We need a GPS camera drone, a multirotor with its own stabilised camera, for people who film for a living: estate agents, surveyors, small crews. We're a specialist maker and sell through dealers, so a dealer has to be able to swap a damaged part on his own bench. It sits in the middle of the market, so cost matters, but a shaky picture will lose us the sale. Reckon on 3,000 a year. The customer also gets a hand-held remote, a second set of flight batteries, a charger, and a small battery for running things on the ground, which must never end up in the aircraft by mistake.

Ready to fly it should weigh 4.3 kg and hover for 17 minutes on about 500 W, with a fifth of the charge left. Stay with 22.2 V batteries, which our dealers know. It must also lift 0.5 kg of the customer's own gear, and land at 3 g with that on board. If one motor quits, I want it to come down in one piece. For the road it has to go into a case that measures 950 x 750 x 350 mm inside, without tools. The camera must look straight down and 25 degrees up, pan 140 degrees each way, and stay level while the aircraft leans 30 degrees. People will set it down on short grass in dry weather, so keep the level camera 60 mm off the ground. The picture should reach the pilot at 2 km in the open, and the drone should hold its place by itself and see what's in front of it.

We cut, turn and cast metal and mould plastics. We don't work carbon fibre, neither tube nor sheet, so don't count on it. Keep the hand wiring to what a careful bench worker can do.

**Design reasoning**

**How many rotors, and where**

With the customer's 0.5 kg on board I have 4.8 kg to lift, or 47 N. A camera aircraft also needs reserve for gusts, so I want well over twice that in thrust.

Four rotors are the cheap answer. For the disc area of six 343 mm propellers they would be 343 x √1.5 = 420 mm across, and they would pack well. The dead motor decides against them. When one of four stops, the opposite pair that is left turns the same way, and the aircraft spins hard. With six rotors in alternate directions, the one opposite the dead motor can be throttled back, and two pairs with balanced torque remain. Four rotors at 22 N give 88 N. I can't promise heading control in that state, but there is thrust enough to come down.

A regular hexagon of 450 mm radius would be about 965 mm wide over its pods and miss the case. I pull the two side rotors in to 300 mm and leave the other four at 450. The closest axes are then about 397 mm apart, which leaves over 50 mm between the tips. The aircraft packs to about 845 x 665 x 310 mm with fixed arms, so it needs no arm hinges that could work loose and shake the picture.

Rigid propellers would spoil that: turned crosswise, the front pair spans 793 mm; turned lengthwise, the aircraft is 1,122 mm long; in between, the tips touch the case's walls. So each blade folds on a 5 mm post and is pulled straight when it spins.

**Lift and current**

I buy the motor as a frameless outrunner set at 380 rpm/V and build my own base and bell round it. At 16 A it gives 16 x 9.55/380 = 0.40 N m, which I expect to turn the propeller at 7,500 rpm for 22 N. Six make 132 N and draw 96 A. Two 4 Ah packs side by side give 60 A each. They hold 2 x 22.2 x 4 = 178 Wh; four fifths of that at 500 W is 17 minutes.

At full speed a blade pulls on its post with an estimated 520 N. The post is held in the hub below and in a plate above, so each shear plane carries 260 N. At the threaded upper end that is 260/12.6 mm² = 21 MPa. Held at one end only, the post would take at least twice the bending. The blades are PA6-GF30, moulded from the root so that the fibres run along the pull.

**A frame without carbon**

The arms are 6061-T6 tube, 30 mm across. The rear arm is the longest, 311 mm from the clamp body's end to the motor. It sees 22 N x 0.311 m = 6.8 N m, which in a 0.7 mm wall would give 15 MPa there and about 20 MPa across the peg holes inside the clamp. Even three times that at the holes' edges, 60 MPa, stays below the alloy's fatigue strength of some 95 MPa. Strength is no concern, but stiffness is. Such an arm would bend 0.46 mm at full thrust, so it would have about 48 N/mm. With some 0.2 kg at its end it would ring near √(48,000/0.2)/2π = 78 Hz, and the rotors hover at 71 to 80 Hz between 4.3 and 5.5 kg. So the rear tubes have a 1.5 mm wall, which gives 94 N/mm and costs 58 g each. With an antenna and a quarter of the tube added to the 0.2 kg, they ring near √(94,000/0.24)/2π = 100 Hz. The front arms are some 65 mm shorter and about as stiff with a 0.7 mm wall, which the side arms have too. I must shake-test this before anything else is frozen, because the sum leaves out the give of clamps and plates. The tube is sawn stock gripped on its outside, so a still thicker wall is an easy change.

Two 1.21 mm aluminium plates stand 38 mm apart, with the arms clamped between them. A moulded shell could carry the arms too, but one cracked arm root would then scrap the whole body. Here, with the covers off, four screws and a few plugs free an arm together with its clamp, which is the repair a dealer can do. The clamp halves are die cast in A380: twelve per aircraft, 36,000 a year, pay for the dies. The plates are cut by laser. The canopy, chin and belly are PC-ABS mouldings with 1.6 mm walls. They take no load from the arms; ribs in the canopy hold the packs down.

Each speed controller sits in its motor's pod, so that only a supply pair and a signal lead run down the arm. The side and rear pods also carry a hanging antenna each, clear of the body, with one more lead; on a front pod it would come into the picture as soon as the camera pans about 13 degrees. The compass goes low in a leg strut, about 165 mm from the nearest power leads.

**Landing**

I size the legs for 5.5 kg, since the mass may run over: 5.5 x 9.81 x 3 = 162 N, all on one skid. The skid lies 81 mm outboard of the leg's top and tries to spread the leg. A tie between the two legs, 25 mm under the plate, pulls against this with 162 x 81/25, or about 525 N, at the most, and so brings in the other leg's bracket. Without it, one bracket and its screws would take the whole moment. If everything lands on one foot, which lies beyond the strut, the nearer strut takes 162 x 226/152 = 241 N. That makes about 112 MPa at its sleeve in 18 x 0.6 mm tube, and the 14 x 0.8 mm skid tube sees about 105 MPa at the inner edge of that strut's tee. Both are under half the 240 MPa at which 6061-T6 yields. Red thumb screws of 7075-T6 hold the tie; its 525 N makes about 105 MPa in their M3 threads, and the alloy yields near 500 MPa.

**Keeping the picture still**

A two-axis gimbal would leave panning to the aircraft, and the brief wants 140 degrees of pan without that. So there are three axes, crossing in one point. Geared servos have backlash that shows in the picture; I use direct-drive motors, which need balance instead. A steel bar of 70 g on the camera's back offsets the lens. Even if the whole 0.7 kg gimbal hung 1 mm off axis, that would be 0.007 N m, against 0.08 N m rated in roll and tilt.

Each motor's shaft runs in two 8 x 16 x 5 bearings, and the idler shaft across from the tilt motor in one. All are hollow, with a 5.2 mm bore, so the leads cross every joint on its axis and only twist. Pan stops at 163 degrees, before they wind up. The links are die cast and their bearing seats bored afterwards, because a casting alone won't hold the fit.

The gimbal hangs on four silicone dampers of about 2 N/mm each: √(8,000/0.7)/2π = 17 Hz, about a quarter of the hover rate. A pin through each damper catches the gimbal if the rubber tears.

**Batteries that mustn't be mixed up**

The packs slide in from behind and ride over a sprung latch; a thumb on its tab lets them out. The bay has a 2.7 mm sill under its contacts. The flight pack's plug clears it by 0.3 mm. The ground battery's plug reaches 2.7 mm lower and butts on the sill before anything connects.

**Putting it together**

The load strap goes down through its slots in the bottom plate and is bonded to it. The arms are built complete, laid on the bottom plate and closed in by the top plate. Then come the leg brackets with their tie, the battery cage, flight controller and canopy. The belly carries the vision and radio module on a heat sink, and its leads have enough slack to let it down 80 mm with the plugs in.

The gimbal is wired on the bench. The pan motor's lead is soldered before the gimbal's head plate goes on. Once the links are joined, the camera's lead is threaded, with its slim plug going lengthwise through the empty shafts. The roll and tilt motors' leads follow, fed in bare and soldered at their sensor boards. The gimbal then goes up on four screws, and the chin slides on round it. Struts and skids, propellers and packs come last.

**Against the brief**

- Mass, 4.3 kg: missed on my present estimate, which is nearer 5.0 kg. Aluminium plates and tubes are part of the reason.
- Hover, 17 minutes at 500 W: met only at 4.3 kg. At 5.0 kg I expect about 630 W, and 142 Wh/630 W = 13.5 minutes, so both are missed. I see no cheap cure and ask the buyer: will this do, or shall larger packs, which need a new bay and hood, win back the time at still more weight?
- 0.5 kg extra: met for lift. 132 N lifts 5.5 kg (54 N) 2.4 times over. The load is strapped under the plate behind the belly. An improvised strap could drop it on someone, so a 20 mm strap comes with the aircraft. It runs over the plate between two deburred slots of its own, more than 10 mm under the nearest leads, and is closed flat under the plate when there is no load. A load of up to 60 mm from front to back leaves the power switch free. At 3 g the strap carries 0.5 x 9.81 x 3 = 15 N; its hold is to be tested at that.
- 22.2 V: met, with six 3.7 V cells in series in each pack.
- One motor out: four rotors need 13.5 N each and have 22. Control is to be tested, and heading will probably be lost.
- 3 g landing: met for the struts, skid tubes and tie by the sums above; the plastic leg joints and the plate that carries them are to be drop-tested.
- Case: met, about 845 x 665 x 310 mm in 950 x 750 x 350 mm, with the blades folded by hand.
- Camera: a clear view is missed except level and ahead in hover, as told below. The travel is met with the aircraft level: 90 degrees down, 30 up, 160 of pan each way and 35 of roll each way. Staying level in a 30 degree forward lean uses all of the upward tilt, and a view straight down has no travel left for a backward lean. To hold the highest and lowest views in any 30 degree lean, the tilt must reach 55 up and 120 down, which takes a longer stop slot in the yoke and more room under the pan arm, which the lens ring would now meet at about 42 up. I ask the buyer whether he needs that.
- Ground clearance: met, 68 mm under the level camera where 60 are asked.
- Radio at 2 km, holding position and seeing ahead: to be tested.
- Ground battery kept out: missed. The sill stops its plug, but the battery still slides in and the latch closes behind it. Lifted over the sill, the plug sits 2.4 mm too high for the pins, but upside down only 1.2 mm, which floating pins may take up. Its case must become taller than the 39.2 mm between the bay's floor and the hood, which stops it either way up.
- Bench repair: met for arms, legs and propellers. The camera is the weak spot, because the roll and tilt leads must be unsoldered to change it. So the whole gimbal is on the dealers' list of spares; with the chin off, four screws and a few plugs free it.
- Steady picture: to be tested. By the sum above the rear arms ring near 100 Hz, a quarter above the 80 Hz at which the hover range ends, but the give of clamps and plates will take some of that away.
- Hand wiring: to be tested; the finest joints are the gimbal sensor boards' pads, 2 mm apart.
- Cost: not costed; parts, dies and bench hours are still to be priced.
- Remote, second pair of packs, charger and ground battery: all in the model, except the charger's two leads.

Two more compromises are mine. The aircraft balances an estimated 10 mm ahead of the rotors' centre, so the front motors work a little harder. And the antennas and legs are fixed, so a leg comes into the picture when the camera pans well to one side, and an antenna when it pans farther. The front propellers show when it looks up. Their tips pass 168 mm above the point where the camera's axes cross and at most 415 mm ahead of it, which is 22 degrees up. A lens of 91 degrees from corner to corner would see 29 degrees up and have them in the top of a level picture, and customers can't sell such pictures. So the lens has 65 degrees and sees 19 degrees up, which clears the level view ahead in hover. When the aircraft leans forward, or the camera looks up or aside, it still sees propellers, antennas or legs.

Before release:

1. Shake-test the arms, and test the load strap at 3 g.
2. Settle mass, flying time, the tilt in a lean and the views that stay blocked with the buyer. The model that follows doesn't have the larger packs, nor a bay and hood for them.
3. Make the ground battery's case taller, which the model doesn't show yet, and work out the cost.

design.py (build123d, millimetres) builds the pieces and their assembly, and ends with product, the parts list, where each made piece names the folder of its shop programs. Its other words: bodies: what moves as one, the first standing still; joins: how the copies of a body hold; joints: a tree, each at 0 in the pose drawn; stops: copies that meet at the end of a range; springs: their two ends; cables: drawn only; order: each copy with the way it comes from, and how far; show: about six seconds of the product at work; beside: lies by the product; limbs: a latch, tab or flap that bends as part of its piece; yearly: how many are made in a year; spec: the ratings, loads, sizes and flows of such a product; drives: what moves each axis; tools: tool points with their payload; balances: it walks, flies, swims or balances. Part 1 of 4:

FILE: design.py
"""GPS camera hexacopter with a three-axis gimbal, its remote, spare packs and charger. The nose points to -y."""

import math
from functools import cache

from build123d import *


X, Y, Z = Vector(1, 0, 0), Vector(0, 1, 0), Vector(0, 0, 1)
CUT, KEEP = Mode.SUBTRACT, Mode.INTERSECT
SIDES = (1, -1)
NIP = 0.005  # a side, on the seats of the bearings
M3_CLEAR, TAPPING_CLEAR, TAPPING_PILOT, CLINCH_HOLE = 3.4, 3.2, 2.4, 4.2
SHEET, WALL = 1.21, 1.6
CORNER_R, ROOT_R = 0.8, 0.4  # inside corners of the mouldings, and the roots of their bosses
SHUT_OFF = math.tan(math.radians(3.5))  # the lean of an opening's edge, where a mould's halves shut on each other

ROTOR_R, SIDE_ROTOR_R, SIDE_RISE = 450, 300, 3
ROTOR_X, ROTOR_Y = ROTOR_R / 2, ROTOR_R * math.cos(math.radians(30))
ARM_Z = 230
FRONT_ROOT, SIDE_ROOT, REAR_ROOT = (36, -169), (79, 0), (47, 82)
RIGHT_ARMS = [(FRONT_ROOT, (ROTOR_X, -ROTOR_Y)), (SIDE_ROOT, (SIDE_ROTOR_R, 0)), (REAR_ROOT, (ROTOR_X, ROTOR_Y))]
ARMS = RIGHT_ARMS + [((-a, b), (-c, d)) for (a, b), (c, d) in reversed(RIGHT_ARMS)]
RISES = (0, SIDE_RISE, 0) * 2
BLADE_ANGLES = (-20, 120, -5, 80, 58, 42)
STUB_ARMS = (1, 2, 3, 4)  # none in front, where the camera would see them

# Arm tubes and their clamps
TUBE_D, TUBE_WALL, REAR_WALL, PEG_D, PEG_AT = 30, 0.7, 1.5, 4, 22
CLAMP_L, CLAMP_W, CLAMP_H, CLAMP_GAP, CLAMP_NOSE, CLAMP_WALL, SADDLE, CLAMP_POST = 44, 44, 19, 0.2, 22, 1.3, 2.8, 7.5
CLAMP_BOLT_Y = 18.3
CLAMP_BOLTS = [(4, CLAMP_BOLT_Y), (CLAMP_L - 4, -CLAMP_BOLT_Y)]
CLAMP_THREAD = 11
# Two pips place each half in open slots of its plate; with its four screws out, an arm slides out alone with its clamp
CLAMP_PIPS, PIP_D = [(CLAMP_L - 2, s * 8) for s in SIDES], 3
CLAMP_TONGUE = [(CLAMP_L + 7, 7), (CLAMP_L + CLAMP_NOSE + 1, 13.8)]

# Centre frame; places of what stands on the plates
FLOOR_TOP, DECK_UNDER = ARM_Z - CLAMP_H, ARM_Z + CLAMP_H
FLOOR_UNDER, DECK_TOP = FLOOR_TOP - SHEET, DECK_UNDER + SHEET
FRAME_EDGE = [(44, -222), (60, -165), (84, -22), (84, 22), (73, 70)]
DECK_END, FLOOR_END = [(69, 145)], [(56, 138)]
FLOOR_TONGUE = [(26, -236), (28, -224)]
PANELS = {"side": ((58, -150), (79, -24)), "quarter": ((79, 24), (69, 67)), "tail": ((46, 132), (-46, 132))}
PANEL_T, PANEL_TAB = 2, 10
BOARD_PITCH = 30.5
POWER_Y, POWER_SIZE, POWER_PITCH, POWER_POST = 15, (72, 84), (60, 72), 8
FLIGHT_Y, FLIGHT_SIZE, FLIGHT_MOUNT = -60, 42, 8
TRAY_Y, TRAY_L, TRAY_W, TRAY_H, TRAY_FOOT, TRAY_SCREW_X, GNSS_Y = -122, 62, 36, 28, 14, 26.5, 16
BEND_R = SHEET
CANOPY_SCREWS = [(40, -112), (-40, -112), (0, -203)]
CHIN_SCREWS = [(s * x, y) for x, y in ((49, -135), (23, -198)) for s in SIDES]
BELLY_SCREWS = [(s * 30, y) for y in (-81, 35) for s in SIDES]
BAR_SCREWS = [(s * 18, -229) for s in SIDES]
CAGE_SCREWS = [(14, -15), (-14, -15), (0, 40), (0, 126)]
SWITCH_Y, SWITCH_HOLE = 118, (19.2, 12.9)  # a snap-in rocker switch 21 x 15 under the tail, reached from below the rotors
STRAP_X, STRAP_Y, STRAP_W, STRAP_DROP = 31.5, 72, 20, 60  # the load's strap, between the belly and the switch
RANGE_HOLE, COMPASS_HOLE, FLOOR_HOLE, COMPASS_AT = (11, -197), (62, -10), 7, 46

# Canopy, chin and nose
NOSE_PLAN = [(30, -262), (48, -251), (58.5, -218), (59.5, -190)]
RIDGE = [(-275, 240), (-262, 248.5), (-230, 266), (-190, 283), (-150, 295), (-105, 304), (-60, 309), (-20, 310), (40, 307)]
KEEL = [(-275, 227), (-192, 176), (-80, 176)]
CREASE_X, ROOF_SLOPE, KEEL_SLOPE = 28, 0.45, 0.55
CANOPY_DRAFT, CHIN_DRAFT = 5, 3
SPINE_END, SKIRT_END, CANOPY_RIM = 26, -225, DECK_TOP + 2.1
HOOD_PLAN, HOOD_TOP, HOOD_SCREW = [(48, -66), (72.3, -4), (72.3, 102)], 293, (0, 88)
HOOD_RIB_X, HOOD_ROUND = (-50, -22, 22, 50), 8
NOSE_GROOVE_Y, NOSE_GROOVE = -236, (18, 4, 1.1)
CHIN_END, CHIN_SLOT = -126, 52
CHIN_WINDOW_Y, CHIN_WINDOW = -233, (26, 15)
SCREW_SEAT = 3
EYE_X, EYE_D, NOSE_FRONT, NOSE_BACK, NOSE_H = 38, 28, -264, -243, 27
BAR_FACE, BAR_HALF, NOSE_SCREW_X = -240, 45, 17
LIGHT_BAR = (10, 4.4)
RED_RING = [(8.2, 3.2), (8.7, 3.7), (10.6, 3.7), (11, 3.3), (11, 0.3), (10.7, 0), (9.1, 0), (9.1, 1.1), (8.2, 1.1)]
RED_RING_SEAT = NOSE_FRONT + 0.7

# Belly and what it holds
BELLY_Y, BELLY_SIZE, BELLY_Z = -23, (82, 142), 166
SINK_Y, SINK_SIZE, SINK_BASE, SINK_FINS, SINK_SCREWS = -32, (50, 60, 15), 4, 8, [(s * 20.7, s * 24) for s in SIDES]
SINK_FIN, FLOW_Y = 1.5, 22
BELLY_NOTCH, LOOP_Y, LOOP_Z = (30, 8), 15, (180, 194)  # the leads lie in loops that let the belly down 80 mm with its plugs in

# Motor pod: the origin lies where the motor's axis crosses the tube's
POD_D, POD_TOP, POD_ROOF, POD_SEAM, POD_BOTTOM = 63, 1.5, 2.5, -12, -26
NECK_D, NECK_MOUTH, TUBE_END, POD_PIN_X = 34.4, -72, -48, -57
POD_SCREWS = [(0, s * 23) for s in SIDES]
MOTOR_PCD, PHASE_HOLE, BASE_VENT = 25, (-19, 0), 12
MOTOR_SCREWS = [(MOTOR_PCD / 2 * math.cos(math.radians(a)), MOTOR_PCD / 2 * math.sin(math.radians(a))) for a in (45, 135, 225, 315)]
BOARD_T, ESC_D, ESC_FLAT = 1.6, 56, 26.4
LAMP_W, LAMP_TOP, LAMP_BOTTOM = 14, -6, POD_BOTTOM + 2
STUB_L, STUB_W, STUB_T, STUB_LEAN, STUB_X = 83, 18, 10, 16, 20
STUB_SCREWS, COAX_HOLE = [(STUB_X - 1.2, -4.6), (-STUB_X + 1, 0)], (STUB_X, 6.5)
ANTENNA_AT = 46
CAP_VENT_Y = (-13, -7, 7, 13)  # vents under the speed controller

# Outrunner, from the pod's top; its inside
BASE_T, STATOR_Z, STATOR_D, STATOR_H, BELL_D = 4, 11.5, 47, 5, 55
MAGNET_SEAT, BASE_WINDOW_R, BASE_WINDOW = STATOR_Z + STATOR_H + 1, 20.6, 10
LOWER_BEARING_Z, UPPER_BEARING_Z, BEARING_684 = 1.2, 15.7, (4, 9, 4)
BELL_RIM, BELL_CEILING, BELL_TOP, HUB_Z = 4.8, 22.8, 25, 27.5
MOTOR_BASE = [(9.5, 0), (26.6, 0), (27, 0.4), (27, BASE_T - 0.6), (26.4, BASE_T), (7.5, BASE_T), (7.5, STATOR_Z), (6.5, STATOR_Z), (6.5, 20.1), (6.1, 20.5),
              (3.7, 20.5), (3.7, UPPER_BEARING_Z + 4), (4.5 - NIP, UPPER_BEARING_Z + 4), (4.5 - NIP, LOWER_BEARING_Z + 0.3), (4.8, LOWER_BEARING_Z), (9.5, LOWER_BEARING_Z)]
BEARING_SPACER = [(3.7, 0), (4.42, 0), (4.42, UPPER_BEARING_Z - LOWER_BEARING_Z - 4), (3.7, UPPER_BEARING_Z - LOWER_BEARING_Z - 4)]
BELL = [(26.7, BELL_RIM), (BELL_D / 2, BELL_RIM), (BELL_D / 2, 21.6), (27, 22.1), (27, BELL_TOP - 0.6), (26.4, BELL_TOP), (10, BELL_TOP), (10, HUB_Z - 0.4), (9.6, HUB_Z),
        (1.99, HUB_Z), (1.99, BELL_CEILING), (25.5, BELL_CEILING), (25.5, MAGNET_SEAT), (26.5, MAGNET_SEAT), (26.5, BELL_RIM + 0.2)]
BELL_WINDOWS, WINDOW_R, WINDOW_W, WINDOW_ARC = 6, 18.5, 10, 18
CLIP_GROOVE = (3.29, LOWER_BEARING_Z - 0.9, LOWER_BEARING_Z - 0.2)
MOTOR_SHAFT = [(0, -0.8), (1.7, -0.8), (2, -0.5), (2, UPPER_BEARING_Z + 4), (2.7, UPPER_BEARING_Z + 4), (2.7, BELL_CEILING), (2.005, BELL_CEILING), (2.005, HUB_Z + 2.7), (1.7, HUB_Z + 3), (0, HUB_Z + 3)]

# Folding propeller, 13.5 inch: 22 N at 7,500 rpm and 16 A. Each blade pulls with 520 N on a post that is held in the hub and in its plate; a wave spring sets its friction
HUB_L, HUB_W, HUB_T, HUB_GAP, HUB_PLATE_T, HEAD_RECESS = 43, 18, 4, 7, 3.5, 1.5
PIVOT_X, PIVOT_D, HUB_SCREW_Y, ROOT_D, WASHER_T, NECK_W, BLADE_STOP, HUB_PILOT = 15, 5, 6, 12, 1, 9, (4.5, 2.6), 4.02
POST_TOP, POST_THREAD = HUB_T + HUB_GAP + HUB_PLATE_T - HEAD_RECESS, 6.5
PIVOT_POST = [(0, -1), (3.3, -1), (3.5, -0.8), (3.5, 0), (PIVOT_D / 2, 0), (PIVOT_D / 2, POST_TOP - 0.3), (PIVOT_D / 2 - 0.3, POST_TOP), (0, POST_TOP)]
# distance from the pivot, leading edge, trailing edge, pitch angle, thickness, height of the edges
BLADE = [(11, 4.5, -4.5, 0, 4.2, 3), (20, 6.5, -7, 11, 3.8, 2), (32, 11, -14, 21, 3.4, 1.2), (46, 14, -19, 22, 3, 0.9), (62, 14, -19, 18.5, 2.7, 0.9), (80, 13, -16.5, 15.5, 2.4, 0.9),
         (100, 11, -13.5, 13, 2.1, 0.9), (120, 8.5, -11, 11.5, 1.8, 0.9), (140, 5, -9, 10.3, 1.5, 0.9), (156.5, -0.5, -7.5, 9.5, 1.2, 0.9)]

# Legs
LEG_Y, SKID_X, SKID_Z, SKID_L, SKID_D, LEG_LEAN, SPLAY, TEE_Y = -59, 146, 10, 327, 14, 22, 7, 76
LEG_L = (FLOOR_UNDER - SKID_Z) / math.cos(math.radians(LEG_LEAN))
LEG_TOP_X = SKID_X - LEG_L * math.sin(math.radians(LEG_LEAN))
STRUT_D, STRUT_WALL, SKID_WALL, STRUT_START, SLEEVE_START, STRUT_END = 18, 0.6, 0.8, 20, 153, 178
TEE_L, SKID_BLOCK, SKID_SOCKET = 30, 18, 20
SKID_END_L = SKID_L / 2 - TEE_Y - TEE_L / 2
BRACKET_SCREWS, BRACKET_SCREW_IN, BRACKET_FLANGE, WEB_T, KNOB_DOWN = (-29, -10, 10, 29), 13, 4, 3, 27
# The red thumb screws hold a tie between the two brackets, which keeps the legs from spreading; the tie
TIE_D, TIE_BOSS, TIE_THREAD, KNOB_SHANK = 6, 8, 8, 13.5
TIE_Z = FLOOR_UNDER - KNOB_DOWN * math.cos(math.radians(LEG_LEAN))
TIE_L = round(2 * (LEG_TOP_X + KNOB_DOWN * math.sin(math.radians(LEG_LEAN))) - TIE_BOSS, 2)
KNOB = [(0, -KNOB_SHANK), (1.15, -KNOB_SHANK), (1.5, 0.35 - KNOB_SHANK), (1.5, 0), (3, 0), (3, 3), (4.6, 3), (5, 3.4), (5, 8.4), (4.4, 9), (0, 9)]

# Gimbal: the three axes cross in one point. Sizes along a drum's axis count from its output face; the inside
GIMBAL = Vector(0, -146, 97)
PAN_FACE, ROLL_FACE, TILT_FACE = 63.5, 57.5, 32
DRUM_D, DRUM_L, DRUM_BORE, DRUM_END = 33, 19, 29, 27.5
PAN_D, PAN_L, PAN_BORE, PAN_FLANGE, PAN_SCREW_R = 46, 32.5, 42, 59, 26
BEARING_688, FRONT_BEARING_Z, COIL_Z, BACK_BEARING_Z, HALL_Z, SENSE_Z = (8, 16, 5), 1, 6.5, 15, 21.5, 24
# The front bearing is pressed home; the back one slides in its shield, where a wave spring preloads the pair. The idler's one bearing is bonded in a wide seat while the camera holds it in line
DRUM_SEAT, IDLER_SEAT, SPRING_ROOM = (BEARING_688[1] - 2 * NIP, FRONT_BEARING_Z), (BEARING_688[1] + 0.2, FRONT_BEARING_Z - 0.3), 0.7
DRUM_ROOM, IDLER_ROOM = ([(0, -1), (7, -1), (7, z), (d / 2, z), (d / 2, COIL_Z), (DRUM_BORE / 2, COIL_Z), (DRUM_BORE / 2, DRUM_L + 1), (0, DRUM_L + 1)] for d, z in (DRUM_SEAT, IDLER_SEAT))
PAN_DRUM = [(7, 0), (PAN_D / 2 - 0.4, 0), (PAN_D / 2, 0.4), (PAN_D / 2, PAN_L - 4), (PAN_FLANGE / 2, PAN_L - 4), (PAN_FLANGE / 2, PAN_L), (21.9, PAN_L), (21.6, PAN_L - 0.3), (21.6, HALL_Z + 0.3), (21.3, HALL_Z),
            (21.3, BACK_BEARING_Z), (PAN_BORE / 2, BACK_BEARING_Z), (PAN_BORE / 2, COIL_Z), (8.3, COIL_Z), (8 - NIP, COIL_Z - 0.3), (8 - NIP, FRONT_BEARING_Z), (7, FRONT_BEARING_Z)]
SPRING_Z = BACK_BEARING_Z + BEARING_688[2]
SHIELD_SEAT = [(6.3, HALL_Z), (6.3, SPRING_Z + SPRING_ROOM), (8.01, SPRING_Z + SPRING_ROOM), (8.01, BACK_BEARING_Z + 0.3), (8.3, BACK_BEARING_Z)]
SHIELD_RIM = [(14.52, DRUM_L), (16.2, DRUM_L), (16.2, DRUM_L + 1), (15.33, DRUM_L + 1), (15.33, HALL_Z - 0.3), (15, HALL_Z)]
PAN_SHIELD = SHIELD_SEAT + [(21, BACK_BEARING_Z), (21.34, BACK_BEARING_Z + 0.4), (21.34, HALL_Z)]
END_SHIELD = SHIELD_SEAT + [(14.2, BACK_BEARING_Z), (14.52, BACK_BEARING_Z + 0.4)] + SHIELD_RIM
IDLER_WEIGHT_Z, IDLER_BORE = 12, 9  # the idler's steel shield weighs against the tilt motor about the roll axis
IDLER_SHIELD = [(IDLER_BORE / 2, HALL_Z), (IDLER_BORE / 2, IDLER_WEIGHT_Z), (14.2, IDLER_WEIGHT_Z), (14.2, BACK_BEARING_Z), (14.52, BACK_BEARING_Z + 0.4)] + SHIELD_RIM
ROLL_END = 35
DRUM_CAP, ROLL_CAP = ([(0, end), (15.7, end), (DRUM_D / 2, end - 0.8), (DRUM_D / 2, DRUM_L + 1), (15.3, DRUM_L + 1), (15.3, end - 1), (0, end - 1)] for end in (DRUM_END, ROLL_END))
# A set screw's cone sits in a countersunk hole of each shaft, which keys the hub and sets its running gap; under the pan arm a clip takes the weight as well
SHAFT_OUT, SHAFT_BORE, KEY_Z, KEY_HOLE, KEY_CONE, SHAFT_GROOVE = 11.4, 5.2, -5, 1.5, 2.8, (7, -9.65, -8.7)
BORE_EDGE = 0.4  # the mouth of the bore is chamfered where the leads turn out of it
SHAFT_END = [(SHAFT_BORE / 2, BORE_EDGE - SHAFT_OUT), (SHAFT_BORE / 2 + BORE_EDGE, -SHAFT_OUT), (3.7, -SHAFT_OUT), (4, 0.3 - SHAFT_OUT)]
GIMBAL_SHAFT = SHAFT_END + [(4, FRONT_BEARING_Z + 5), (5, FRONT_BEARING_Z + 5), (5, BACK_BEARING_Z), (4, BACK_BEARING_Z), (4, SENSE_Z), (3.5, SENSE_Z), (3.5, SENSE_Z + 2), (SHAFT_BORE / 2, SENSE_Z + 2)]
IDLER_SHAFT = SHAFT_END + [(4, FRONT_BEARING_Z + 5), (5, FRONT_BEARING_Z + 5), (5, FRONT_BEARING_Z + 6), (SHAFT_BORE / 2, FRONT_BEARING_Z + 6)]
HALL_D, HALL_SCREW_R, LEAD_HOLE = 28.6, 11.5, 3
CAP_NOTCH, ROLL_NOTCH = (3.175, 24.5), (6.35, 30.4)  # width and height of the open notches that let a cap on over its leads
GIMBAL_PLATE_Z, GIMBAL_POST, GIMBAL_BOARD, COUPLER = GIMBAL.Z + PAN_FACE + PAN_L, 10, 46, (12, 25)
# The camera's lead comes fast to its module, and ends in a slim micro-coaxial plug of the kind made to go lengthwise through hinges (as Hirose DF56)
CAMERA_PLUG, COUPLER_SIZE, COUPLER_BASE, COUPLER_TONGUE, PLUG_PINCH = (12, 2.6, 1.2), (14, 7, 2.6), 0.6, (9.5, 0.8, 0.6), 0.04
CAMERA_PLUG_Y = (CAMERA_PLUG[1] - COUPLER_SIZE[1]) / 2
# Four thin silicone balloons of 40 Shore A, 2 N/mm each: the gimbal bounces at 17 Hz, a quarter of the rotors' 71 Hz in hover. A pin through each catches it 2.5 mm lower
DAMPER_R, DAMPER_HOLE, DAMPER_BORE, DAMPER_BELLY, DAMPER_WALL, DAMPER_HEAD, DROP = 38, 8.5, 6, 10.8, 0.9, (11.5, 2), 2.5
DAMPER_PLATE_Z, DAMPER_SCREWS = FLOOR_UNDER - SHEET, [(s * 31, y) for y in (-22, 33) for s in SIDES]
DAMPER_H = DAMPER_PLATE_Z - GIMBAL_PLATE_Z - SHEET
STOP_R, STOP_PIN, STOP_RIB = 15.5, (3, 10), 6.6  # the pin meets the rib 163 degrees to each side, before the leads wind up
ROLL_LUG_Z, ROLL_LUG = 14.3, (4, 3.5)  # the yoke meets the lug 40 degrees to each side
TILT_RANGE, TILT_STOP_R, TILT_SLOT = (-30, 90), 12, 4.763  # a pin in the camera meets the ends of a slot in the idler drum 4 degrees past the range
PAN_ARM_W, PAN_ARM_T, PAN_ARM_BACK, GROMMET_Z, GROMMET_HOLE = 22, 8, 11.5, 45.5, 8
YOKE_H, YOKE_T, YOKE_X, YOKE_Y, YOKE_LEAD_Z = 18, 10, 40, ROLL_FACE - 5.5, -4
CASE_W, CASE_H, CASE_FRONT, CASE_SPLIT, CASE_BACK, CASE_WALL, LENS_SEAT = 61, 60, -17, 9, 24, 1.4, -44
CASE_TOP, CASE_CORNERS, SPIGOT_D, SPIGOT_L = 31.5, (5, 22), 52.2, 4
CASE_SCREW_SEAT = CASE_BACK - 4
CASE_SCREWS = [(s * x, z) for x, z in ((25.8, CASE_TOP - 4.7), (21, -19)) for s in SIDES]
SENSOR_SCREW_Z, SENSOR_Y, CASE_SET_X = 23.5, -8, TILT_FACE + KEY_Z
WEIGHT, WEIGHT_Z, WEIGHT_SCREW_X = (45, 8, 25), -3, 12  # a steel bar on the back brings the camera's centre of mass onto the tilt axis
BARREL_ROOT = LENS_SEAT - CASE_FRONT
LENS_HOOD = [(16.7, 0), (18.2, 0), (18.3, 1.8), (19.7, 2.7), (21.8, 6.5), (24.9, 6.5), (25.9, -2), (26.2, BARREL_ROOT), (27.7, BARREL_ROOT), (27.4, -2), (26.4, 8),
             (23.2, 8), (23.15, 9.6), (21.8, 9.6), (18.5, 3.5), (16.8, 3)]
LENS_RING = [(23.25, 8), (26.2, 8), (26.2, 9.6), (25.6, 10.2), (23.25, 10.2)]

# Packs and their bay; the bay and the two packs in it
PACK_W, PACK_L, PACK_H, PACK_WALL = 65, 140, 36, 1.5
PACK_CELLS, CELLS_FRONT = (58, 122, 30), -55  # 3 mm stay free above the pouches, which swell by up to a tenth
PLUG_W, PLUG_L, CONTACT_X, CONTACT_Z = 38, 8, 10, 13
PLUG_UNDER, SLIM_PLUG_UNDER, SILL = 10, 12.7, 2.7  # the slim pack's deeper plug butts on a sill of the bay before its contacts touch
END_T, BOARD_SEAT, CONTACT_SEAT, SIGNAL_SLOT = 2.4, 5.4, 4.9, (11, 1.6)
PACK_BOARD, BOARD_FOAM = (58, 32.6), (26, 3, -5.6)
PACK_RIB, PULL_TAB = 1.1, (30, 11)  # ribs behind the end, behind the board and ahead of the cells; a tab at the tail to draw the pack by
BAY_X, BAY_Y, CAGE_FLOOR = 36.2, 78, 2
BAY_Z, PACK_TAIL = DECK_TOP + CAGE_FLOOR, BAY_Y + PACK_L / 2
CAGE_FRONT, CAGE_WALL_Y, SOCKET_SCREW_X, GUIDE_PLAY, GUIDE_T, GUIDE_H, GUIDE_FLARE = -21, -6, 18, 0.3, 1.2, 6, 2.7
# The latch stands in a well behind the packs, whose walls take their push. A pack rides over its ramp and is caught; a thumb on its tab lets the packs out. Heights count from the bay's floor
LATCH_W, LATCH_T, LATCH_CATCH, LATCH_PRESS, LATCH_SKIRT, LATCH_TAB, LATCH_PLAY = 40, 10, 3.5, 4, 15.5, (15, 10), 0.25
LATCH_Y, LATCH_HEAD, LATCH_WEB, LATCH_SHOULDER = PACK_TAIL + GUIDE_PLAY + LATCH_T / 2, -0.5, 1.5, 12
LATCH_SEAT, LATCH_PARTING, WELL_FLOOR = LATCH_HEAD - LATCH_SHOULDER, -2.5, -LATCH_SKIRT - LATCH_PRESS
LATCH_SPRING = {"wire": 0.5, "outer": 5.6, "active_coils": 5, "free_length": 15, "fitted_length": LATCH_SHOULDER - LATCH_WEB}
SLIM_W, SLIM_L, SLIM_H = 61, 130, 26
SLIM_VENT, SLIM_VENT_X, SLIM_VENT_Y = (8, 3.8), 20.6, 55
CHARGER_W, CHARGER_L, CHARGER_H, CHARGER_GROOVE = 41, 126, 32, (0.5, 0.7)

# Remote
REMOTE_PLAN, REMOTE_H, REMOTE_SEAM = [(43, -52), (57, -39), (57, 40), (42, 52)], 34, 15
STICK_X, STICK_Y, WELL_D, STICK_EAR, STICK_EAR_Z = 35, 24, 29, 13, 6
STICK_SCREWS = [(s * (STICK_X + x), STICK_Y + y) for s in SIDES for x, y in ((STICK_EAR, -STICK_EAR), (-STICK_EAR, STICK_EAR))]
REMOTE_SCREWS = [(36, -38), (-36, -38), (13, 43), (-13, 43)]
KEYS, REMOTE_BOARD, REMOTE_BOARD_Z, REMOTE_BOARD_SCREWS = [(-17, -9, 11, 9), (0, 5, 6, 6), (17, -9, 11, 9)], (62, 32), 24, [(s * 26, -17) for s in SIDES]
REMOTE_BOARD_Y, KEY_PROP_D = -7, 5.6  # a hollow post of the lower shell props the board under the middle key
DISPLAY, GRIP, WHIP_X, USB_SOCKET = (66, 16), (62, 16), -39, (9, 3.4)
REMOTE_VENT, REMOTE_VENT_D = (-39, 42), 4
KEYPAD_POSTS, KEY_STEM, KEY_ROOT, KEY_SLIT = [(s * 23, y) for s in SIDES for y in (6.5, 0.5)], 0.55, -2, 1.6

# Where the leads meet each board, in the board's own coordinates
PHASE_PADS, FEED_PADS, SIGNAL_SOCKET, COAX_PASS = [(-15.5, y) for y in (7.5, 0, -7.5)], [(-20.5, s * 12.5) for s in SIDES], (-23, 0), (COAX_HOLE[0] + 2, COAX_HOLE[1] + 2)
WIRE_HOLE, CELL_HOLE = 2.4, 3
ARM_SOCKET_Y, PACK_SOCKET_X, RAIL_SOCKET_Y = (-15, 0, 15), 17, {"flight": -36, "gimbal": -28, "vision": -20, "switch": -12}
PACK_LINK = (11.5, -15)
FLIGHT_L, THROTTLE_SOCKET_Y = 58, (-6.5, 0, 6.5)
FRONT_SOCKET_X, REAR_SOCKET_X = {"left receiver": -16.3, "lamp": -8.9, "range": -1, "right receiver": 7.4, "compass": 15.8}, {"vision": -10, "power": 0, "flow": 10}
HALL_LEAD_X, HALL_LEAD_Y, HALL_PADS = [2 * k for k in range(-3, 4)], -9.2, [(-3.6, 10.6), (0, 7.9), (3.6, 10.6)]
CELL_PADS, BALANCE_SOCKET = [(-22, -5.2), (25.4, -1.5)], (21.5, 15.5)
REMOTE_SOCKETS = {"right stick": (16, 5.4), "left stick": (-16, 5.4), "usb": (8.6, 5.4), "display": (16.5, -19.4), "cell": (-16.5, -19.4)}


# ---------------------------------------------------------------- helpers

def both(half):
    """A closed outline from its right half, given from the front to the back."""
    return list(half) + [(-x, y) for x, y in reversed(half)]


def outline(points, r=0.0, plane=Plane.XY):
    shape = Face(Wire.make_polygon([(*p, 0) for p in points]))
    if shape.normal_at().Z < 0:
        shape = Face(Wire.make_polygon([(*p, 0) for p in reversed(points)]))
    return plane * (shape.fillet_2d(r, shape.vertices()) if r else shape)


def pad(w, h, r=0.0, at=(0, 0), plane=Plane.XY):
    """A rectangle with round corners."""
    return outline([(at[0] + a * w / 2, at[1] + b * h / 2) for a, b in ((-1, -1), (1, -1), (1, 1), (-1, 1))], r, plane)


def inset(points, by):
    """The outline (anticlockwise) with each side moved inward."""
    moved = []
    for before, at, after in zip(points[-1:] + points[:-1], points, points[1:] + points[:1]):
        n, m = (Z.cross((Vector(b) - Vector(a)).normalized()) for a, b in ((before, at), (at, after)))
        moved.append(tuple(Vector(at) + (n + m) * (by / (1 + n.dot(m))))[:2])
    return moved


def level(z):
    return Plane.XY.offset(z)


def front(y):
    """The plane at y, seen from the nose: x to the right, z up, normal -y."""
    return Plane.XZ.offset(-y)


def side(x):
    """The plane at x: y to the right, z up, normal +x."""
    return Plane.YZ.offset(x)


def rod(at, way, d, length, draft=0.0):
    """A round boss, pin or hole from a point along a direction, narrowing by its draft."""
    plane, end = Plane(origin=at, z_dir=way), d / 2 - length * math.tan(math.radians(draft))
    return Solid.make_cone(d / 2, end, length, plane) if draft else Solid.make_cylinder(d / 2, length, plane)


def root_round(at, way, d):
    """The round at the root of a boss of diameter d, which rises from a floor along way."""
    r, bulge = d / 2 - 0.02, ROOT_R * (1 - math.sqrt(0.5))
    with BuildPart() as collar:
        with BuildSketch(Plane.XZ):
            with BuildLine():
                ThreePointArc((r + ROOT_R, 0), (r + bulge, bulge), (r, ROOT_R))
                Polyline((r, ROOT_R), (0, ROOT_R), (0, -ROOT_R), (r + ROOT_R, -ROOT_R), (r + ROOT_R, 0))
            make_face()
        revolve(axis=Axis.Z)
    return aimed(at, way) * collar.part


def bevel_edges(part, end):
    """The two rings of edges round the bevel at a drafted box's top (end -1) or bottom (end 0)."""
    levels = part.edges().filter_by(lambda edge: edge.bounding_box().size.Z < 0.01).group_by(Axis.Z, tol_digits=2)
    return levels[end] + levels[-2 if end else 1]


def drilled(at, way, d, depth):
    """A drilled hole with its 118 degree point."""
    return rod(at, way, d, depth).fuse(Solid.make_cone(d / 2, 0, d * 0.3, Plane(origin=Vector(at) + Vector(way) * depth, z_dir=way)))


def block(x0, x1, y0, y1, z0, z1):
    return Solid.make_box(x1 - x0, y1 - y0, z1 - z0, Plane((x0, y0, z0)))


def turned(profile):
    """A piece turned about z from its (radius, height) profile."""
    with BuildPart() as piece:
        revolve(outline(profile, plane=Plane.XZ), Axis.Z)
    return piece.part


def square(pitch, y=0.0):
    return [(a * pitch / 2, y + b * pitch / 2) for a in SIDES for b in SIDES]


def polar(r, count, first=0.0):
    return [(r * math.cos(math.radians(first + 360 * k / count)), r * math.sin(math.radians(first + 360 * k / count))) for k in range(count)]


def aimed(at, way, x=None):
    """The place of a piece whose z points along way."""
    return Location(Plane(origin=at, z_dir=way, x_dir=x) if x else Plane(origin=at, z_dir=way))


def spot(place, *point):
    return (place * Pos(*point)).position


def along(place, way):
    return spot(place, *way) - place.position


def heading(a, b):
    return math.degrees(math.atan2(b[1] - a[1], b[0] - a[0]))


def risen(angle):
    """A tube's line in its clamp, tipped up about the pegs."""
    return Pos(X=PEG_AT) * Rot(Y=-angle) * Pos(X=-PEG_AT)


ROOTS = [Pos(*root, ARM_Z) * Rot(Z=heading(root, rotor)) for root, rotor in ARMS]
ARM_LINES = [root * risen(angle) for root, angle in zip(ROOTS, RISES)]
PODS = [line * Pos(X=math.dist(*arm)) for line, arm in zip(ARM_LINES, ARMS)]
MOTORS = [pod * Pos(Z=POD_TOP) for pod in PODS]
BELLS = [motor * Rot(Z=angle - heading(*arm)) for motor, arm, angle in zip(MOTORS, ARMS, BLADE_ANGLES)]
HUBS = [bell * Pos(Z=HUB_Z) for bell in BELLS]
PIVOTS = [hub * Rot(Z=turn) * Pos(PIVOT_X, 0, HUB_T + HUB_GAP / 2) for hub in HUBS for turn in (0, 180)]
TUBE_LENGTHS = [round(math.dist(*arm) + TUBE_END, 1) for arm in RIGHT_ARMS]
LEGS = [Pos(0, LEG_Y) * Rot(Z=turn) * Pos(LEG_TOP_X, 0, FLOOR_UNDER) * Rot(Y=-LEG_LEAN) * Rot(Z=-90) for turn in (0, 180)]
STRUT_LINES = [Rot(Z=turn) * Pos(TEE_Y, 0, -LEG_L) * Rot(Y=-SPLAY) for turn in (0, 180)]
SKID_ENDS = [Pos(s * SKID_X, LEG_Y, SKID_Z) * Rot(Z=turn) * Pos(SKID_L / 2 - SKID_END_L, 0) for s in SIDES for turn in (-90, 90)]
BRACKET_HOLES = [(s * (LEG_TOP_X - BRACKET_SCREW_IN), LEG_Y - s * y) for s in SIDES for y in BRACKET_SCREWS]
POWER_HOLES = [(a * POWER_PITCH[0] / 2, b * POWER_PITCH[1] / 2) for a in SIDES for b in SIDES]
TRAY_SCREWS = [(s * TRAY_SCREW_X, TRAY_Y) for s in SIDES]
DAMPERS, MOUNT_SCREWS = ([(x, GIMBAL.Y + y) for x, y in points] for points in (polar(DAMPER_R, 4), DAMPER_SCREWS))
PANEL_PLACES = {name: [aimed((s * (a[0] + b[0]) / 2, (a[1] + b[1]) / 2, ARM_Z), (s * (b[1] - a[1]), a[0] - b[0], 0), (b[0] - a[0], s * (b[1] - a[1]), 0)) for s in SIDES[:1 if name == "tail" else 2]]
                for name, (a, b) in PANELS.items()}
PAN, ROLL = Pos(GIMBAL) * Pos(Z=PAN_FACE) * Rot(Z=-90), aimed(GIMBAL + Y * ROLL_FACE, Y, -Z)
TILT, IDLER = (aimed(GIMBAL + X * s * TILT_FACE, X * s, Y) for s in SIDES)
DRUMS, CAPS = [PAN, ROLL, TILT, IDLER], [ROLL * Rot(Z=180), TILT, IDLER]
HALLS = [PAN, ROLL * Rot(Z=-90), TILT * Rot(Z=90)]
PACKS = [Pos(s * BAY_X, BAY_Y, BAY_Z) for s in SIDES] + [Pos(-134, -463) * Rot(Z=3), Pos(129, -436) * Rot(Z=3)]
SLIM, CHARGER, REMOTE = Pos(-235, -394) * Rot(Z=4), Pos(237, -335) * Rot(Z=2), Pos(-9, -505) * Rot(Z=10)


# ---------------------------------------------------------------- centre frame

def panel_tabs(name):
    reach = math.dist(*PANELS[name]) / 2 - PANEL_TAB
    return (-reach, reach)


def plate_outline(points, bolts):
    """A centre plate with a lobe under each clamp, the clamps' screw holes and the panels' slots."""
    with BuildSketch() as plate:
        add(outline(both(points), 6))
        for root in ROOTS:
            flat = Pos(Z=-ARM_Z) * root
            add(flat * pad(CLAMP_L + 4, CLAMP_W + 2, 4, (CLAMP_L / 2 - 1, 0)))
            with Locations([spot(flat, *bolt) for bolt in bolts]):
                Circle(M3_CLEAR / 2, mode=CUT)
            with Locations([flat * Pos(x + 6, y, 0) for x, y in CLAMP_PIPS]):
                SlotCenterToCenter(12, PIP_D + 0.2, mode=CUT)
        for name, places in PANEL_PLACES.items():
            for place in places:
                for tab in panel_tabs(name):
                    with Locations(Pos(Z=-ARM_Z) * place * Pos(tab, 0, 0) * Rot(X=-90)):
                        Rectangle(PANEL_TAB + 0.3, PANEL_T + 0.3, mode=CUT)
    return plate.sketch


def make_bottom_plate():
    with BuildPart() as plate:
        with BuildSketch():
            add(plate_outline(FLOOR_TONGUE + FRAME_EDGE + FLOOR_END, [(x, -y) for x, y in CLAMP_BOLTS]))
            with Locations(CHIN_SCREWS + BELLY_SCREWS + BRACKET_HOLES + MOUNT_SCREWS + BAR_SCREWS + [(x, POWER_Y + y) for x, y in POWER_HOLES]):
                Circle(CLINCH_HOLE / 2, mode=CUT)
            with Locations(CANOPY_SCREWS + [RANGE_HOLE, COMPASS_HOLE]):
                Circle(FLOOR_HOLE / 2, mode=CUT)
            with Locations(DAMPERS):
                Circle(DAMPER_HEAD[0] / 2 + 0.5, mode=CUT)
            add(pad(*SWITCH_HOLE, 0, (0, SWITCH_Y)), mode=CUT)
            add([pad(4, STRAP_W + 2, 1.5, (s * STRAP_X, STRAP_Y)) for s in SIDES], mode=CUT)
            for w, h, y in ((50, 54, GIMBAL.Y), (46, 62, -61), (46, 62, POWER_Y), (44, 46, 82)):
                add(pad(w, h, 8, (0, y)), mode=CUT)
            add([pad(22, 28, 6, (s * 51, 45)) for s in SIDES] + [Pos(Z=-ARM_Z) * root * pad(28, 24, 6, (PEG_AT, 0)) for root in ROOTS], mode=CUT)
        extrude(amount=SHEET)
    return plate.part


def make_top_plate():
    with BuildPart() as plate:
        with BuildSketch():
            add(plate_outline(FRAME_EDGE + DECK_END, CLAMP_BOLTS))
            with Locations(CANOPY_SCREWS):
                Circle(M3_CLEAR / 2, mode=CUT)
            with Locations(CAGE_SCREWS + TRAY_SCREWS + square(BOARD_PITCH, FLIGHT_Y)):
                Circle(CLINCH_HOLE / 2, mode=CUT)
            for w, h, x, y in ((32, 100, 0, -138), (30, 13, 0, -30), (32, 84, 41, -58), (32, 84, -41, -58), (52, 62, 35, 27), (52, 62, -35, 27), (40, 52, 0, 92)):
                add(pad(w, h, 6, (x, y)), mode=CUT)
        extrude(amount=SHEET)
    return plate.part


def panel(name, windows):
    """A wall between two clamps, with tabs for both plates and vents cut right through."""
    length, height = math.dist(*PANELS[name]), 2 * CLAMP_H - 0.2
    with BuildPart() as wall:
        with BuildSketch(level(-PANEL_T / 2)):
            Rectangle(length, height)
            with Locations([(tab, 0) for tab in panel_tabs(name)]):
                Rectangle(PANEL_TAB, height + 2 * SHEET)
            for x, width in windows:
                add(pad(width, 26, 4, (x, 0)), mode=CUT)
        extrude(amount=PANEL_T)
    return wall.part


def make_side_panel():
    return panel("side", [(-38, 28), (0, 24), (38, 28)])


def make_quarter_panel():
    return panel("quarter", [(0, 22)])


def make_tail_panel():
    return panel("tail", [(x, 10) for x in (-30, -15, 0, 15, 30)])


def clamp_pocket(more=0.0):
    """The room between the saddles and the four corner posts."""
    with BuildPart() as pocket:
        for length, width in ((CLAMP_L - 2 * CLAMP_POST, CLAMP_W - 2 * CLAMP_WALL - 0.2), (CLAMP_L - 2 * SADDLE, TUBE_D - 2)):
            extrude(pad(length + 2 * more, width + 2 * more, 1.5, (CLAMP_L / 2, 0)), CLAMP_H - CLAMP_WALL + more, taper=1.5)
    return pocket.part


def clamp_lip(rise):
    """The side view of a clamp half's underside."""
    return [(-1, CLAMP_GAP), (CLAMP_L + 1, CLAMP_GAP)] + [(x, z + (x - PEG_AT) * math.tan(math.radians(rise))) for x, z in CLAMP_TONGUE]


def clamp_casting(rise):
    """Half an arm clamp: two saddles, a peg for the tube and a tongue that runs out along it."""
    tip = CLAMP_L + CLAMP_NOSE
    with BuildPart() as half:
        extrude(outline([(0, -CLAMP_W / 2), (CLAMP_L + 1, -CLAMP_W / 2), (tip, -9), (tip, 9), (CLAMP_L + 1, CLAMP_W / 2), (0, CLAMP_W / 2)], 3), CLAMP_H, taper=1.2)
        extrude(outline(clamp_lip(rise) + [(tip + 1, CLAMP_H + 1), (-1, CLAMP_H + 1)], plane=Plane.XZ), CLAMP_W, both=True, mode=KEEP)
        add(risen(rise) * Rot(Y=90) * turned([(0, -3), (30, -3), (30, CLAMP_L - 1.5), (19, CLAMP_L + 5.5), (16.5, tip + 2), (0, tip + 2)]), mode=KEEP)
        add([risen(rise) * rod((-3, 0, 0), X, TUBE_D, tip + 6), clamp_pocket()], mode=CUT)
        for s in SIDES:
            extrude(pad(12, 25, 2.5, (PEG_AT + s * 11, 0), level(CLAMP_H - 2)), 3, taper=-3, mode=CUT)
        add(rod((spot(risen(rise), PEG_AT, 0, (TUBE_D - TUBE_WALL) / 2).X, 0, CLAMP_H - 1), -Z, PEG_D, 5.5, 3))
        add([rod((x, y, CLAMP_H), Z, PIP_D, SHEET - 0.1, 3) for x, y in CLAMP_PIPS])
        for x, y in CLAMP_BOLTS:
            add(rod((x, y, CLAMP_H), -Z, M3_CLEAR + 0.3, CLAMP_H, 0.6), mode=CUT)
    return half.part


def clamp_half(rise):
    with BuildPart() as half:
        add(clamp_casting(rise))
        for x, y in CLAMP_BOLTS:
            add([rod((x, -y, CLAMP_GAP), Z, 2.5, CLAMP_H), rod((x, -y, CLAMP_GAP), Z, 3, CLAMP_THREAD)], mode=CUT)
    return half.part


def make_arm_clamp():
    return clamp_half(0)


def make_side_clamp_top():
    return clamp_half(SIDE_RISE)


def make_side_clamp_bottom():
    return clamp_half(-SIDE_RISE)


def tube(d, wall, length):
    with BuildPart() as piece:
        with BuildSketch(Plane.YZ):
            Circle(d / 2)
            Circle(d / 2 - wall, mode=CUT)
        extrude(amount=length)
    return piece.part


def arm_tube(length, wall=TUBE_WALL):
    with BuildPart() as piece:
        add(tube(TUBE_D, wall, length))
        add(rod((PEG_AT, 0, -TUBE_D), Z, PEG_D, 2 * TUBE_D), mode=CUT)
        add(rod((length - TUBE_END + POD_PIN_X, 0, 0), -Z, TAPPING_PILOT, TUBE_D), mode=CUT)
    return piece.part


def make_front_tube():
    return arm_tube(TUBE_LENGTHS[0])


def make_side_tube():
    return arm_tube(TUBE_LENGTHS[1])


def make_rear_tube():
    return arm_tube(TUBE_LENGTHS[2], REAR_WALL)


# ---------------------------------------------------------------- canopy, chin, belly and nose

def faceted(profile, slope):
    """A side profile drawn across the flat middle, then down (or up) the facet at each side."""
    with BuildPart() as solid:
        extrude(profile, CREASE_X, dir=X, both=True)
        for s in SIDES:
            add(Solid.extrude(Pos(X=s * CREASE_X) * profile, Vector(s * 50, 0, slope * 50)))
    return solid.part


@cache
def roof(wall=0.0):
    crown = Edge.make_spline([Vector(0, y, z) for y, z in RIDGE])
    if wall:
        crown = Edge.make_spline([crown @ (k / 12) - X.cross(crown % (k / 12)) * wall for k in range(13)])
    a, b = crown @ 0, crown @ 1
    corners = [b, Vector(0, b.Y, 200), Vector(0, a.Y, 200), a]
    return faceted(Face(Wire([crown, *(Edge.make_line(p, q) for p, q in zip(corners, corners[1:]))])), -ROOF_SLOPE)


@cache
def canopy_skin(wall=0.0):
    """The arched spine and the battery hood behind it; with a wall, the room inside, open below and at the back."""
    under = 1 if wall else 0
    with BuildPart() as spine:
        plan = inset(both(NOSE_PLAN + [(NOSE_PLAN[-1][0], SPINE_END)]), wall - under * math.tan(math.radians(CANOPY_DRAFT)))
        extrude(outline(plan, 14 - wall, level(ARM_Z - under)), 85, taper=CANOPY_DRAFT)
        add(roof(wall), mode=KEEP)
        top = spine.faces().filter_by(lambda face: face.normal_at().Z > 0.5)
        fillet([edge for edge in spine.edges() if sum(edge in face.edges() for face in top) == 1], CORNER_R if wall else 1.5)
    with BuildPart() as hood:
        plan = inset(both(HOOD_PLAN[:2] + [(HOOD_PLAN[2][0], HOOD_PLAN[2][1] + 30)]), wall)
        extrude(outline(plan, 12 - wall, level(CANOPY_RIM - under)), HOOD_TOP - wall - CANOPY_RIM + under, taper=2)
        fillet(hood.faces().sort_by(Axis.Z)[-1].edges(), HOOD_ROUND - wall)
    with BuildPart() as skin:
        add([spine.part, hood.part])
        if not wall:
            fillet(skin.edges(Select.NEW).filter_by(lambda edge: edge.bounding_box().min.Z > CANOPY_RIM + 1), CORNER_R)
    return skin.part


def nose_notch(more=0.0):
    """The opening for the nose panel, half in the canopy and half in the chin."""
    back, reach = NOSE_BACK + 0.1 + more, EYE_D / 2 + 0.5
    with BuildPart() as notch:
        with BuildSketch(front(back + 2)):
            with Locations((0, ARM_Z)):
                Rectangle(2 * EYE_X, NOSE_H + 0.3 + 2 * more)
            with Locations([(s * EYE_X, ARM_Z) for s in SIDES]):
                Circle(EYE_D / 2 + 0.15 + more)
        extrude(amount=60)
        extrude(outline([(back - 60, ARM_Z - reach), (back, ARM_Z - reach), (back + reach * SHUT_OFF, ARM_Z), (back, ARM_Z + reach), (back - 60, ARM_Z + reach)], plane=Plane.YZ), 60, both=True, mode=KEEP)
    return notch.part

def arm_relief(z, way):
    """What the canopy (way -1) or the chin (way 1) leaves open for the frame and the arms."""
    return Solid.extrude(outline([(SKIRT_END - 30 * SHUT_OFF, z + way * 30), (SKIRT_END, z), (200, z), (200, z + way * 30)], plane=side(-100)), X * 200)


def hood_end():
    return Solid.extrude(outline([(HOOD_PLAN[2][1] + 4, 245), (200, 245), (200, 300), (HOOD_PLAN[2][1] - 4, 300)], plane=side(-100)), X * 200)


@cache
def make_canopy():
    low, high = BAY_Z + PACK_H + GUIDE_PLAY, HOOD_TOP - WALL / 2
    rib = [(SPINE_END + 6, high), (SPINE_END + 10, low), (HOOD_PLAN[2][1] - 22, low), (HOOD_PLAN[2][1] - 5, high)]  # leads a pack in and holds it down
    with BuildPart() as bosses:
        for x, y in CANOPY_SCREWS:
            add(rod((x, y, DECK_TOP), Z, 7.4, 60, -0.5))
        add(roof(WALL / 2), mode=KEEP)
    with BuildPart() as recess:
        extrude(pad(44, 76, 5, (0, -58), level(300)), 15)
        with BuildSketch(level(ARM_Z)):
            width, length, line = NOSE_GROOVE
            add(pad(width, 2 * length, 2.5, (0, NOSE_GROOVE_Y - length)))
            add([pad(width - 2 * line, 2 * length - 2 * line, 2.5 - line, (0, NOSE_GROOVE_Y - length)), pad(2 * width, 2 * length, 0, (0, NOSE_GROOVE_Y - 2 * length))], mode=CUT)
        extrude(amount=50)
        add(roof(0.35), mode=CUT)
    with BuildPart() as canopy:
        add(canopy_skin())
        add(canopy_skin(WALL), mode=CUT)
        add([arm_relief(CANOPY_RIM, -1), hood_end(), nose_notch(), recess.part], mode=CUT)
        add(bosses.part)
        for x in HOOD_RIB_X:
            extrude(outline(rib, plane=side(x)), 0.5, both=True)
        for (x, y), depth in zip(CANOPY_SCREWS, (43, 43, 23)):
            add([rod((x, y, DECK_TOP), Z, 4, 5), rod((x, y, DECK_TOP), Z, 3.9, depth, 0.5)], mode=CUT)
        add(rod((*HOOD_SCREW, HOOD_TOP + 1), -Z, TAPPING_CLEAR, 5), mode=CUT)
    return canopy.part


@cache
def keel(wall=0.0):
    profile = outline(inset(KEEL + [(KEEL[-1][0], 270), (KEEL[0][0], 270)], wall), plane=Plane.YZ)
    return faceted(profile.fillet_2d(30 - wall, [profile.vertices().sort_by_distance((0, *KEEL[1]))[0]]), KEEL_SLOPE)


@cache
def chin_skin(wall=0.0):
    over = 1 if wall else 0
    with BuildPart() as skin:
        plan = inset(both(NOSE_PLAN + [(NOSE_PLAN[-1][0], CHIN_END + 30)]), wall - over * math.tan(math.radians(CHIN_DRAFT)))
        extrude(-outline(plan, 14 - wall, level(ARM_Z + over)), 60, taper=CHIN_DRAFT)
        add(keel(wall), mode=KEEP)
        if wall:
            floor = skin.faces().filter_by(lambda face: face.normal_at().Z < -0.5)
            fillet([edge for edge in skin.edges() if any(edge in face.edges() for face in floor)], CORNER_R)
    return skin.part


def screw_wells(points, more=0.0):
    """The wells, open below, in which the screws of the chin and the belly sit."""
    return [rod((x, y, FLOOR_UNDER - SCREW_SEAT + more), -Z, 6.2 + 2 * more, 50, -0.6) for x, y in points]


def chin_opening(play=0.0):
    return Solid.extrude(pad(CHIN_WINDOW[0] - play, CHIN_WINDOW[1] - play, 5, (0, CHIN_WINDOW_Y), level(190)), Z * 25)


@cache
def make_chin():
    """Open at the back and slotted for the pan drum, so that it comes off with the gimbal in place; the drum's flange can't fall through the slot."""
    end = Solid.extrude(outline([(CHIN_END - 2, 170), (0, 170), (0, ARM_Z), (CHIN_END + 1, ARM_Z)], plane=side(-100)), X * 200)
    with BuildPart() as bosses:
        for x, y in CHIN_SCREWS:
            add(rod((x, y, FLOOR_UNDER), -Z, 9, 35, -0.6))
        add(keel(WALL / 2), mode=KEEP)
    with BuildPart() as chin:
        add(chin_skin())
        add(chin_skin(WALL), mode=CUT)
        add([arm_relief(FLOOR_UNDER, 1), nose_notch(), chin_opening(), end], mode=CUT)
        with BuildSketch(level(170)):
            SlotCenterPoint((0, CHIN_END), (0, GIMBAL.Y), CHIN_SLOT)
        extrude(amount=12, mode=CUT)
        add(bosses.part)
        add(screw_wells(CHIN_SCREWS) + [rod((x, y, FLOOR_UNDER), -Z, M3_CLEAR, 4) for x, y in CHIN_SCREWS], mode=CUT)
    return chin.part


def make_chin_window():
    """A dark pane that passes infrared, with a rim bonded to the inside of the chin."""
    with BuildPart() as rim:
        add(chin_opening(-4))
        add(keel(WALL), mode=KEEP)
        add(keel(WALL + 1.2), mode=CUT)
    with BuildPart() as pane:
        add(chin_opening(0.2))
        add(keel(0.4), mode=KEEP)
        add(keel(WALL + 0.6), mode=CUT)
        add(rim.part)
    return pane.part


def belly_skin(wall=0.0):
    with BuildPart() as skin:
        extrude(-pad(BELLY_SIZE[0] - 2 * wall, BELLY_SIZE[1] - 2 * wall, 10 - wall, (0, BELLY_Y), level(FLOOR_UNDER)), FLOOR_UNDER - BELLY_Z - wall, taper=2.5)
        chamfer(skin.faces().sort_by(Axis.Z)[0].edges(), 3 - wall / 2)
        if wall:
            fillet(bevel_edges(skin.part, 0), CORNER_R)
    return skin.part


def tie_notch(more=0.0):
    """Lets the belly off past the legs' tie, and its warm air out."""
    half, sill = TIE_D / 2 + 0.8 + more, TIE_Z - TIE_D / 2 - 1 - more
    return Solid.extrude(outline([(LEG_Y + x, z) for x, z in both([(half, sill), (half + (FLOOR_UNDER - sill) * SHUT_OFF, FLOOR_UNDER + 1)])], 1, side(-70)), X * 140)


def lead_notch(more=0.0):
    """Lets the gimbal's three leads out; open above."""
    half, sill = BELLY_NOTCH[0] / 2 + more, FLOOR_UNDER - BELLY_NOTCH[1] - more
    return Solid.extrude(outline(both([(half, sill), (half + 0.5, FLOOR_UNDER + 1)]), 1, front(BELLY_Y - BELLY_SIZE[1] / 2 + 5)), -Y * 30)


def make_belly():
    with BuildPart() as belly:
        add(belly_skin())
        add([belly_skin(WALL), tie_notch(), lead_notch()], mode=CUT)
        add([rod((x, y, FLOOR_UNDER), -Z, 9, FLOOR_UNDER - BELLY_Z - 1, -0.6) for x, y in BELLY_SCREWS])
        add([root_round((x, y, BELLY_Z + WALL), Z, 9.85) for x, y in BELLY_SCREWS])
        add(screw_wells(BELLY_SCREWS) + [rod((x, y, FLOOR_UNDER), -Z, M3_CLEAR, 4) for x, y in BELLY_SCREWS], mode=CUT)
        with BuildSketch(level(BELLY_Z)):
            add([pad(30, 36, 2, (0, SINK_Y)), pad(22, 14, 3, (0, FLOW_Y))])
            with Locations([(x, SINK_Y + y) for x, y in SINK_SCREWS]):
                Circle(M3_CLEAR / 2)
            with Locations([(x, -75) for x in range(-15, 16, 6)]):
                SlotOverall(18, 2.5, rotation=90)
        extrude(amount=WALL, mode=CUT)
    return belly.part


def sink_section():
    width, _, height = SINK_SIZE
    pitch = (width - SINK_FIN) / (SINK_FINS - 1)
    fins = [p for x in (-width / 2 + k * pitch for k in range(SINK_FINS)) for p in ((x, -SINK_BASE), (x, -height), (x + SINK_FIN, -height), (x + SINK_FIN, -SINK_BASE))]
    return [(-width / 2, 0)] + fins[1:-1] + [(width / 2, 0)]


def make_heat_sink():
    with BuildPart() as sink:
        extrude(outline(sink_section(), plane=Plane.XZ), SINK_SIZE[1] / 2, both=True)
        add([rod((x, y, 0), -Z, 3, SINK_BASE) for x, y in SINK_SCREWS], mode=CUT)
    return sink.part


def nose_skin(wall=0.0):
    """The nose panel about its middle, its face at z = 0 and its back toward -z."""
    depth = NOSE_BACK - NOSE_FRONT
    with BuildPart() as barrel:
        add(rod((0, 0, -depth), Z, EYE_D - 2 * wall, depth + (2 if not wall else -0.7 - wall), 1))
        if wall:
            fillet(barrel.faces().sort_by(Axis.Z)[-1].edges(), CORNER_R)
    with BuildPart() as skin:
        extrude(pad(2 * EYE_X, NOSE_H - 2 * wall, plane=level(-depth)), depth - wall, taper=1)
        if wall:
            fillet(skin.faces().sort_by(Axis.Z)[-1].edges(), CORNER_R)
        add([Pos(X=s * EYE_X) * barrel.part for s in SIDES])
    return skin.part


def make_nose_panel():
    seat, back = NOSE_FRONT - RED_RING_SEAT, NOSE_FRONT - BAR_FACE
    with BuildPart() as nose:
        add(nose_skin())
        chamfer(nose.faces().group_by(Axis.Z)[-1].edges(), 1)
        add(nose_skin(WALL), mode=CUT)
        for s in SIDES:
            add([rod((s * EYE_X, 0, seat), Z, 22.1, 4), rod((s * EYE_X, 0, -4), Z, 15, 4)], mode=CUT)
            add(rod((s * NOSE_SCREW_X, 0, back), Z, 6, -back - 1, -0.6))
            add(rod((s * NOSE_SCREW_X, 0, back), Z, TAPPING_PILOT + 0.1, 21, 0.5), mode=CUT)
        extrude(pad(LIGHT_BAR[0] + 0.1, LIGHT_BAR[1] + 0.1, 1, (0, 2)), -WALL, mode=CUT)
    return nose.part


def make_light_bar():
    with BuildPart() as guide:
        extrude(pad(LIGHT_BAR[0] + 3, LIGHT_BAR[1] + 3, 1.5, plane=level(-WALL)), -1.5)
        extrude(pad(*LIGHT_BAR, 1, plane=level(-WALL)), WALL + 0.3)
    return guide.part


def make_red_ring():
    return turned(RED_RING)


def bent(path, plane, width):
    """Sheet along a centre line with square bends, drawn out to each side of the plane."""
    with BuildPart() as sheet:
        with BuildSketch(plane):
            with BuildLine():
                FilletPolyline(path, radius=BEND_R + SHEET / 2)
            trace(line_width=SHEET)
        extrude(amount=width / 2, both=True)
    return sheet.part


def bar_upright():
    """The stereo bar's outline, seen from the nose, in x and height above its foot."""
    rise = ARM_Z - FLOOR_TOP
    return both([(25, -1), (25, rise - 8), (BAR_HALF, rise - 8), (BAR_HALF, rise + 9)])


def bar_holes():
    return [(s * NOSE_SCREW_X, ARM_Z - FLOOR_TOP, TAPPING_CLEAR) for s in SIDES]


def make_stereo_bar():
    with BuildPart() as bar:
        add(bent([(BAR_SCREWS[0][1] - BAR_FACE + 5.5, SHEET / 2), (SHEET / 2, SHEET / 2), (SHEET / 2, 40)], Plane.YZ, 2 * BAR_HALF))
        extrude(outline(bar_upright(), plane=Plane.XZ), 30, both=True, mode=KEEP)
        add([rod((x, -1, z), Y, d, 4) for x, z, d in bar_holes()] + [rod((x, y - BAR_FACE, -1), Z, M3_CLEAR, 4) for x, y in BAR_SCREWS], mode=CUT)
    return bar.part


def make_gnss_tray():
    leg, low, high = (TRAY_W - SHEET) / 2, SHEET / 2, TRAY_H - SHEET / 2
    with BuildPart() as tray:
        add(bent(both([(TRAY_W / 2 + TRAY_FOOT, low), (leg, low), (leg, high)]), Plane.XZ, TRAY_L))
        add([rod((x, 0, -1), Z, M3_CLEAR, 4) for x, _ in TRAY_SCREWS] + [rod((0, s * GNSS_Y, TRAY_H - 3), Z, 10, 4) for s in SIDES], mode=CUT)
    return tray.part


# ---------------------------------------------------------------- pods

def neck_section(x, half, up, down):
    """An oval across the arm, widest at the tube's axis."""
    arcs = [Edge.make_bezier(Vector(x, a * half, 0), Vector(x, a * half, h), Vector(x, 0, h), weights=[1, math.sqrt(0.5), 1]) for a, h in ((1, up), (-1, up), (-1, -down), (1, -down))]
    return Wire([arcs[0], arcs[1].reversed(), arcs[2], arcs[3].reversed()])
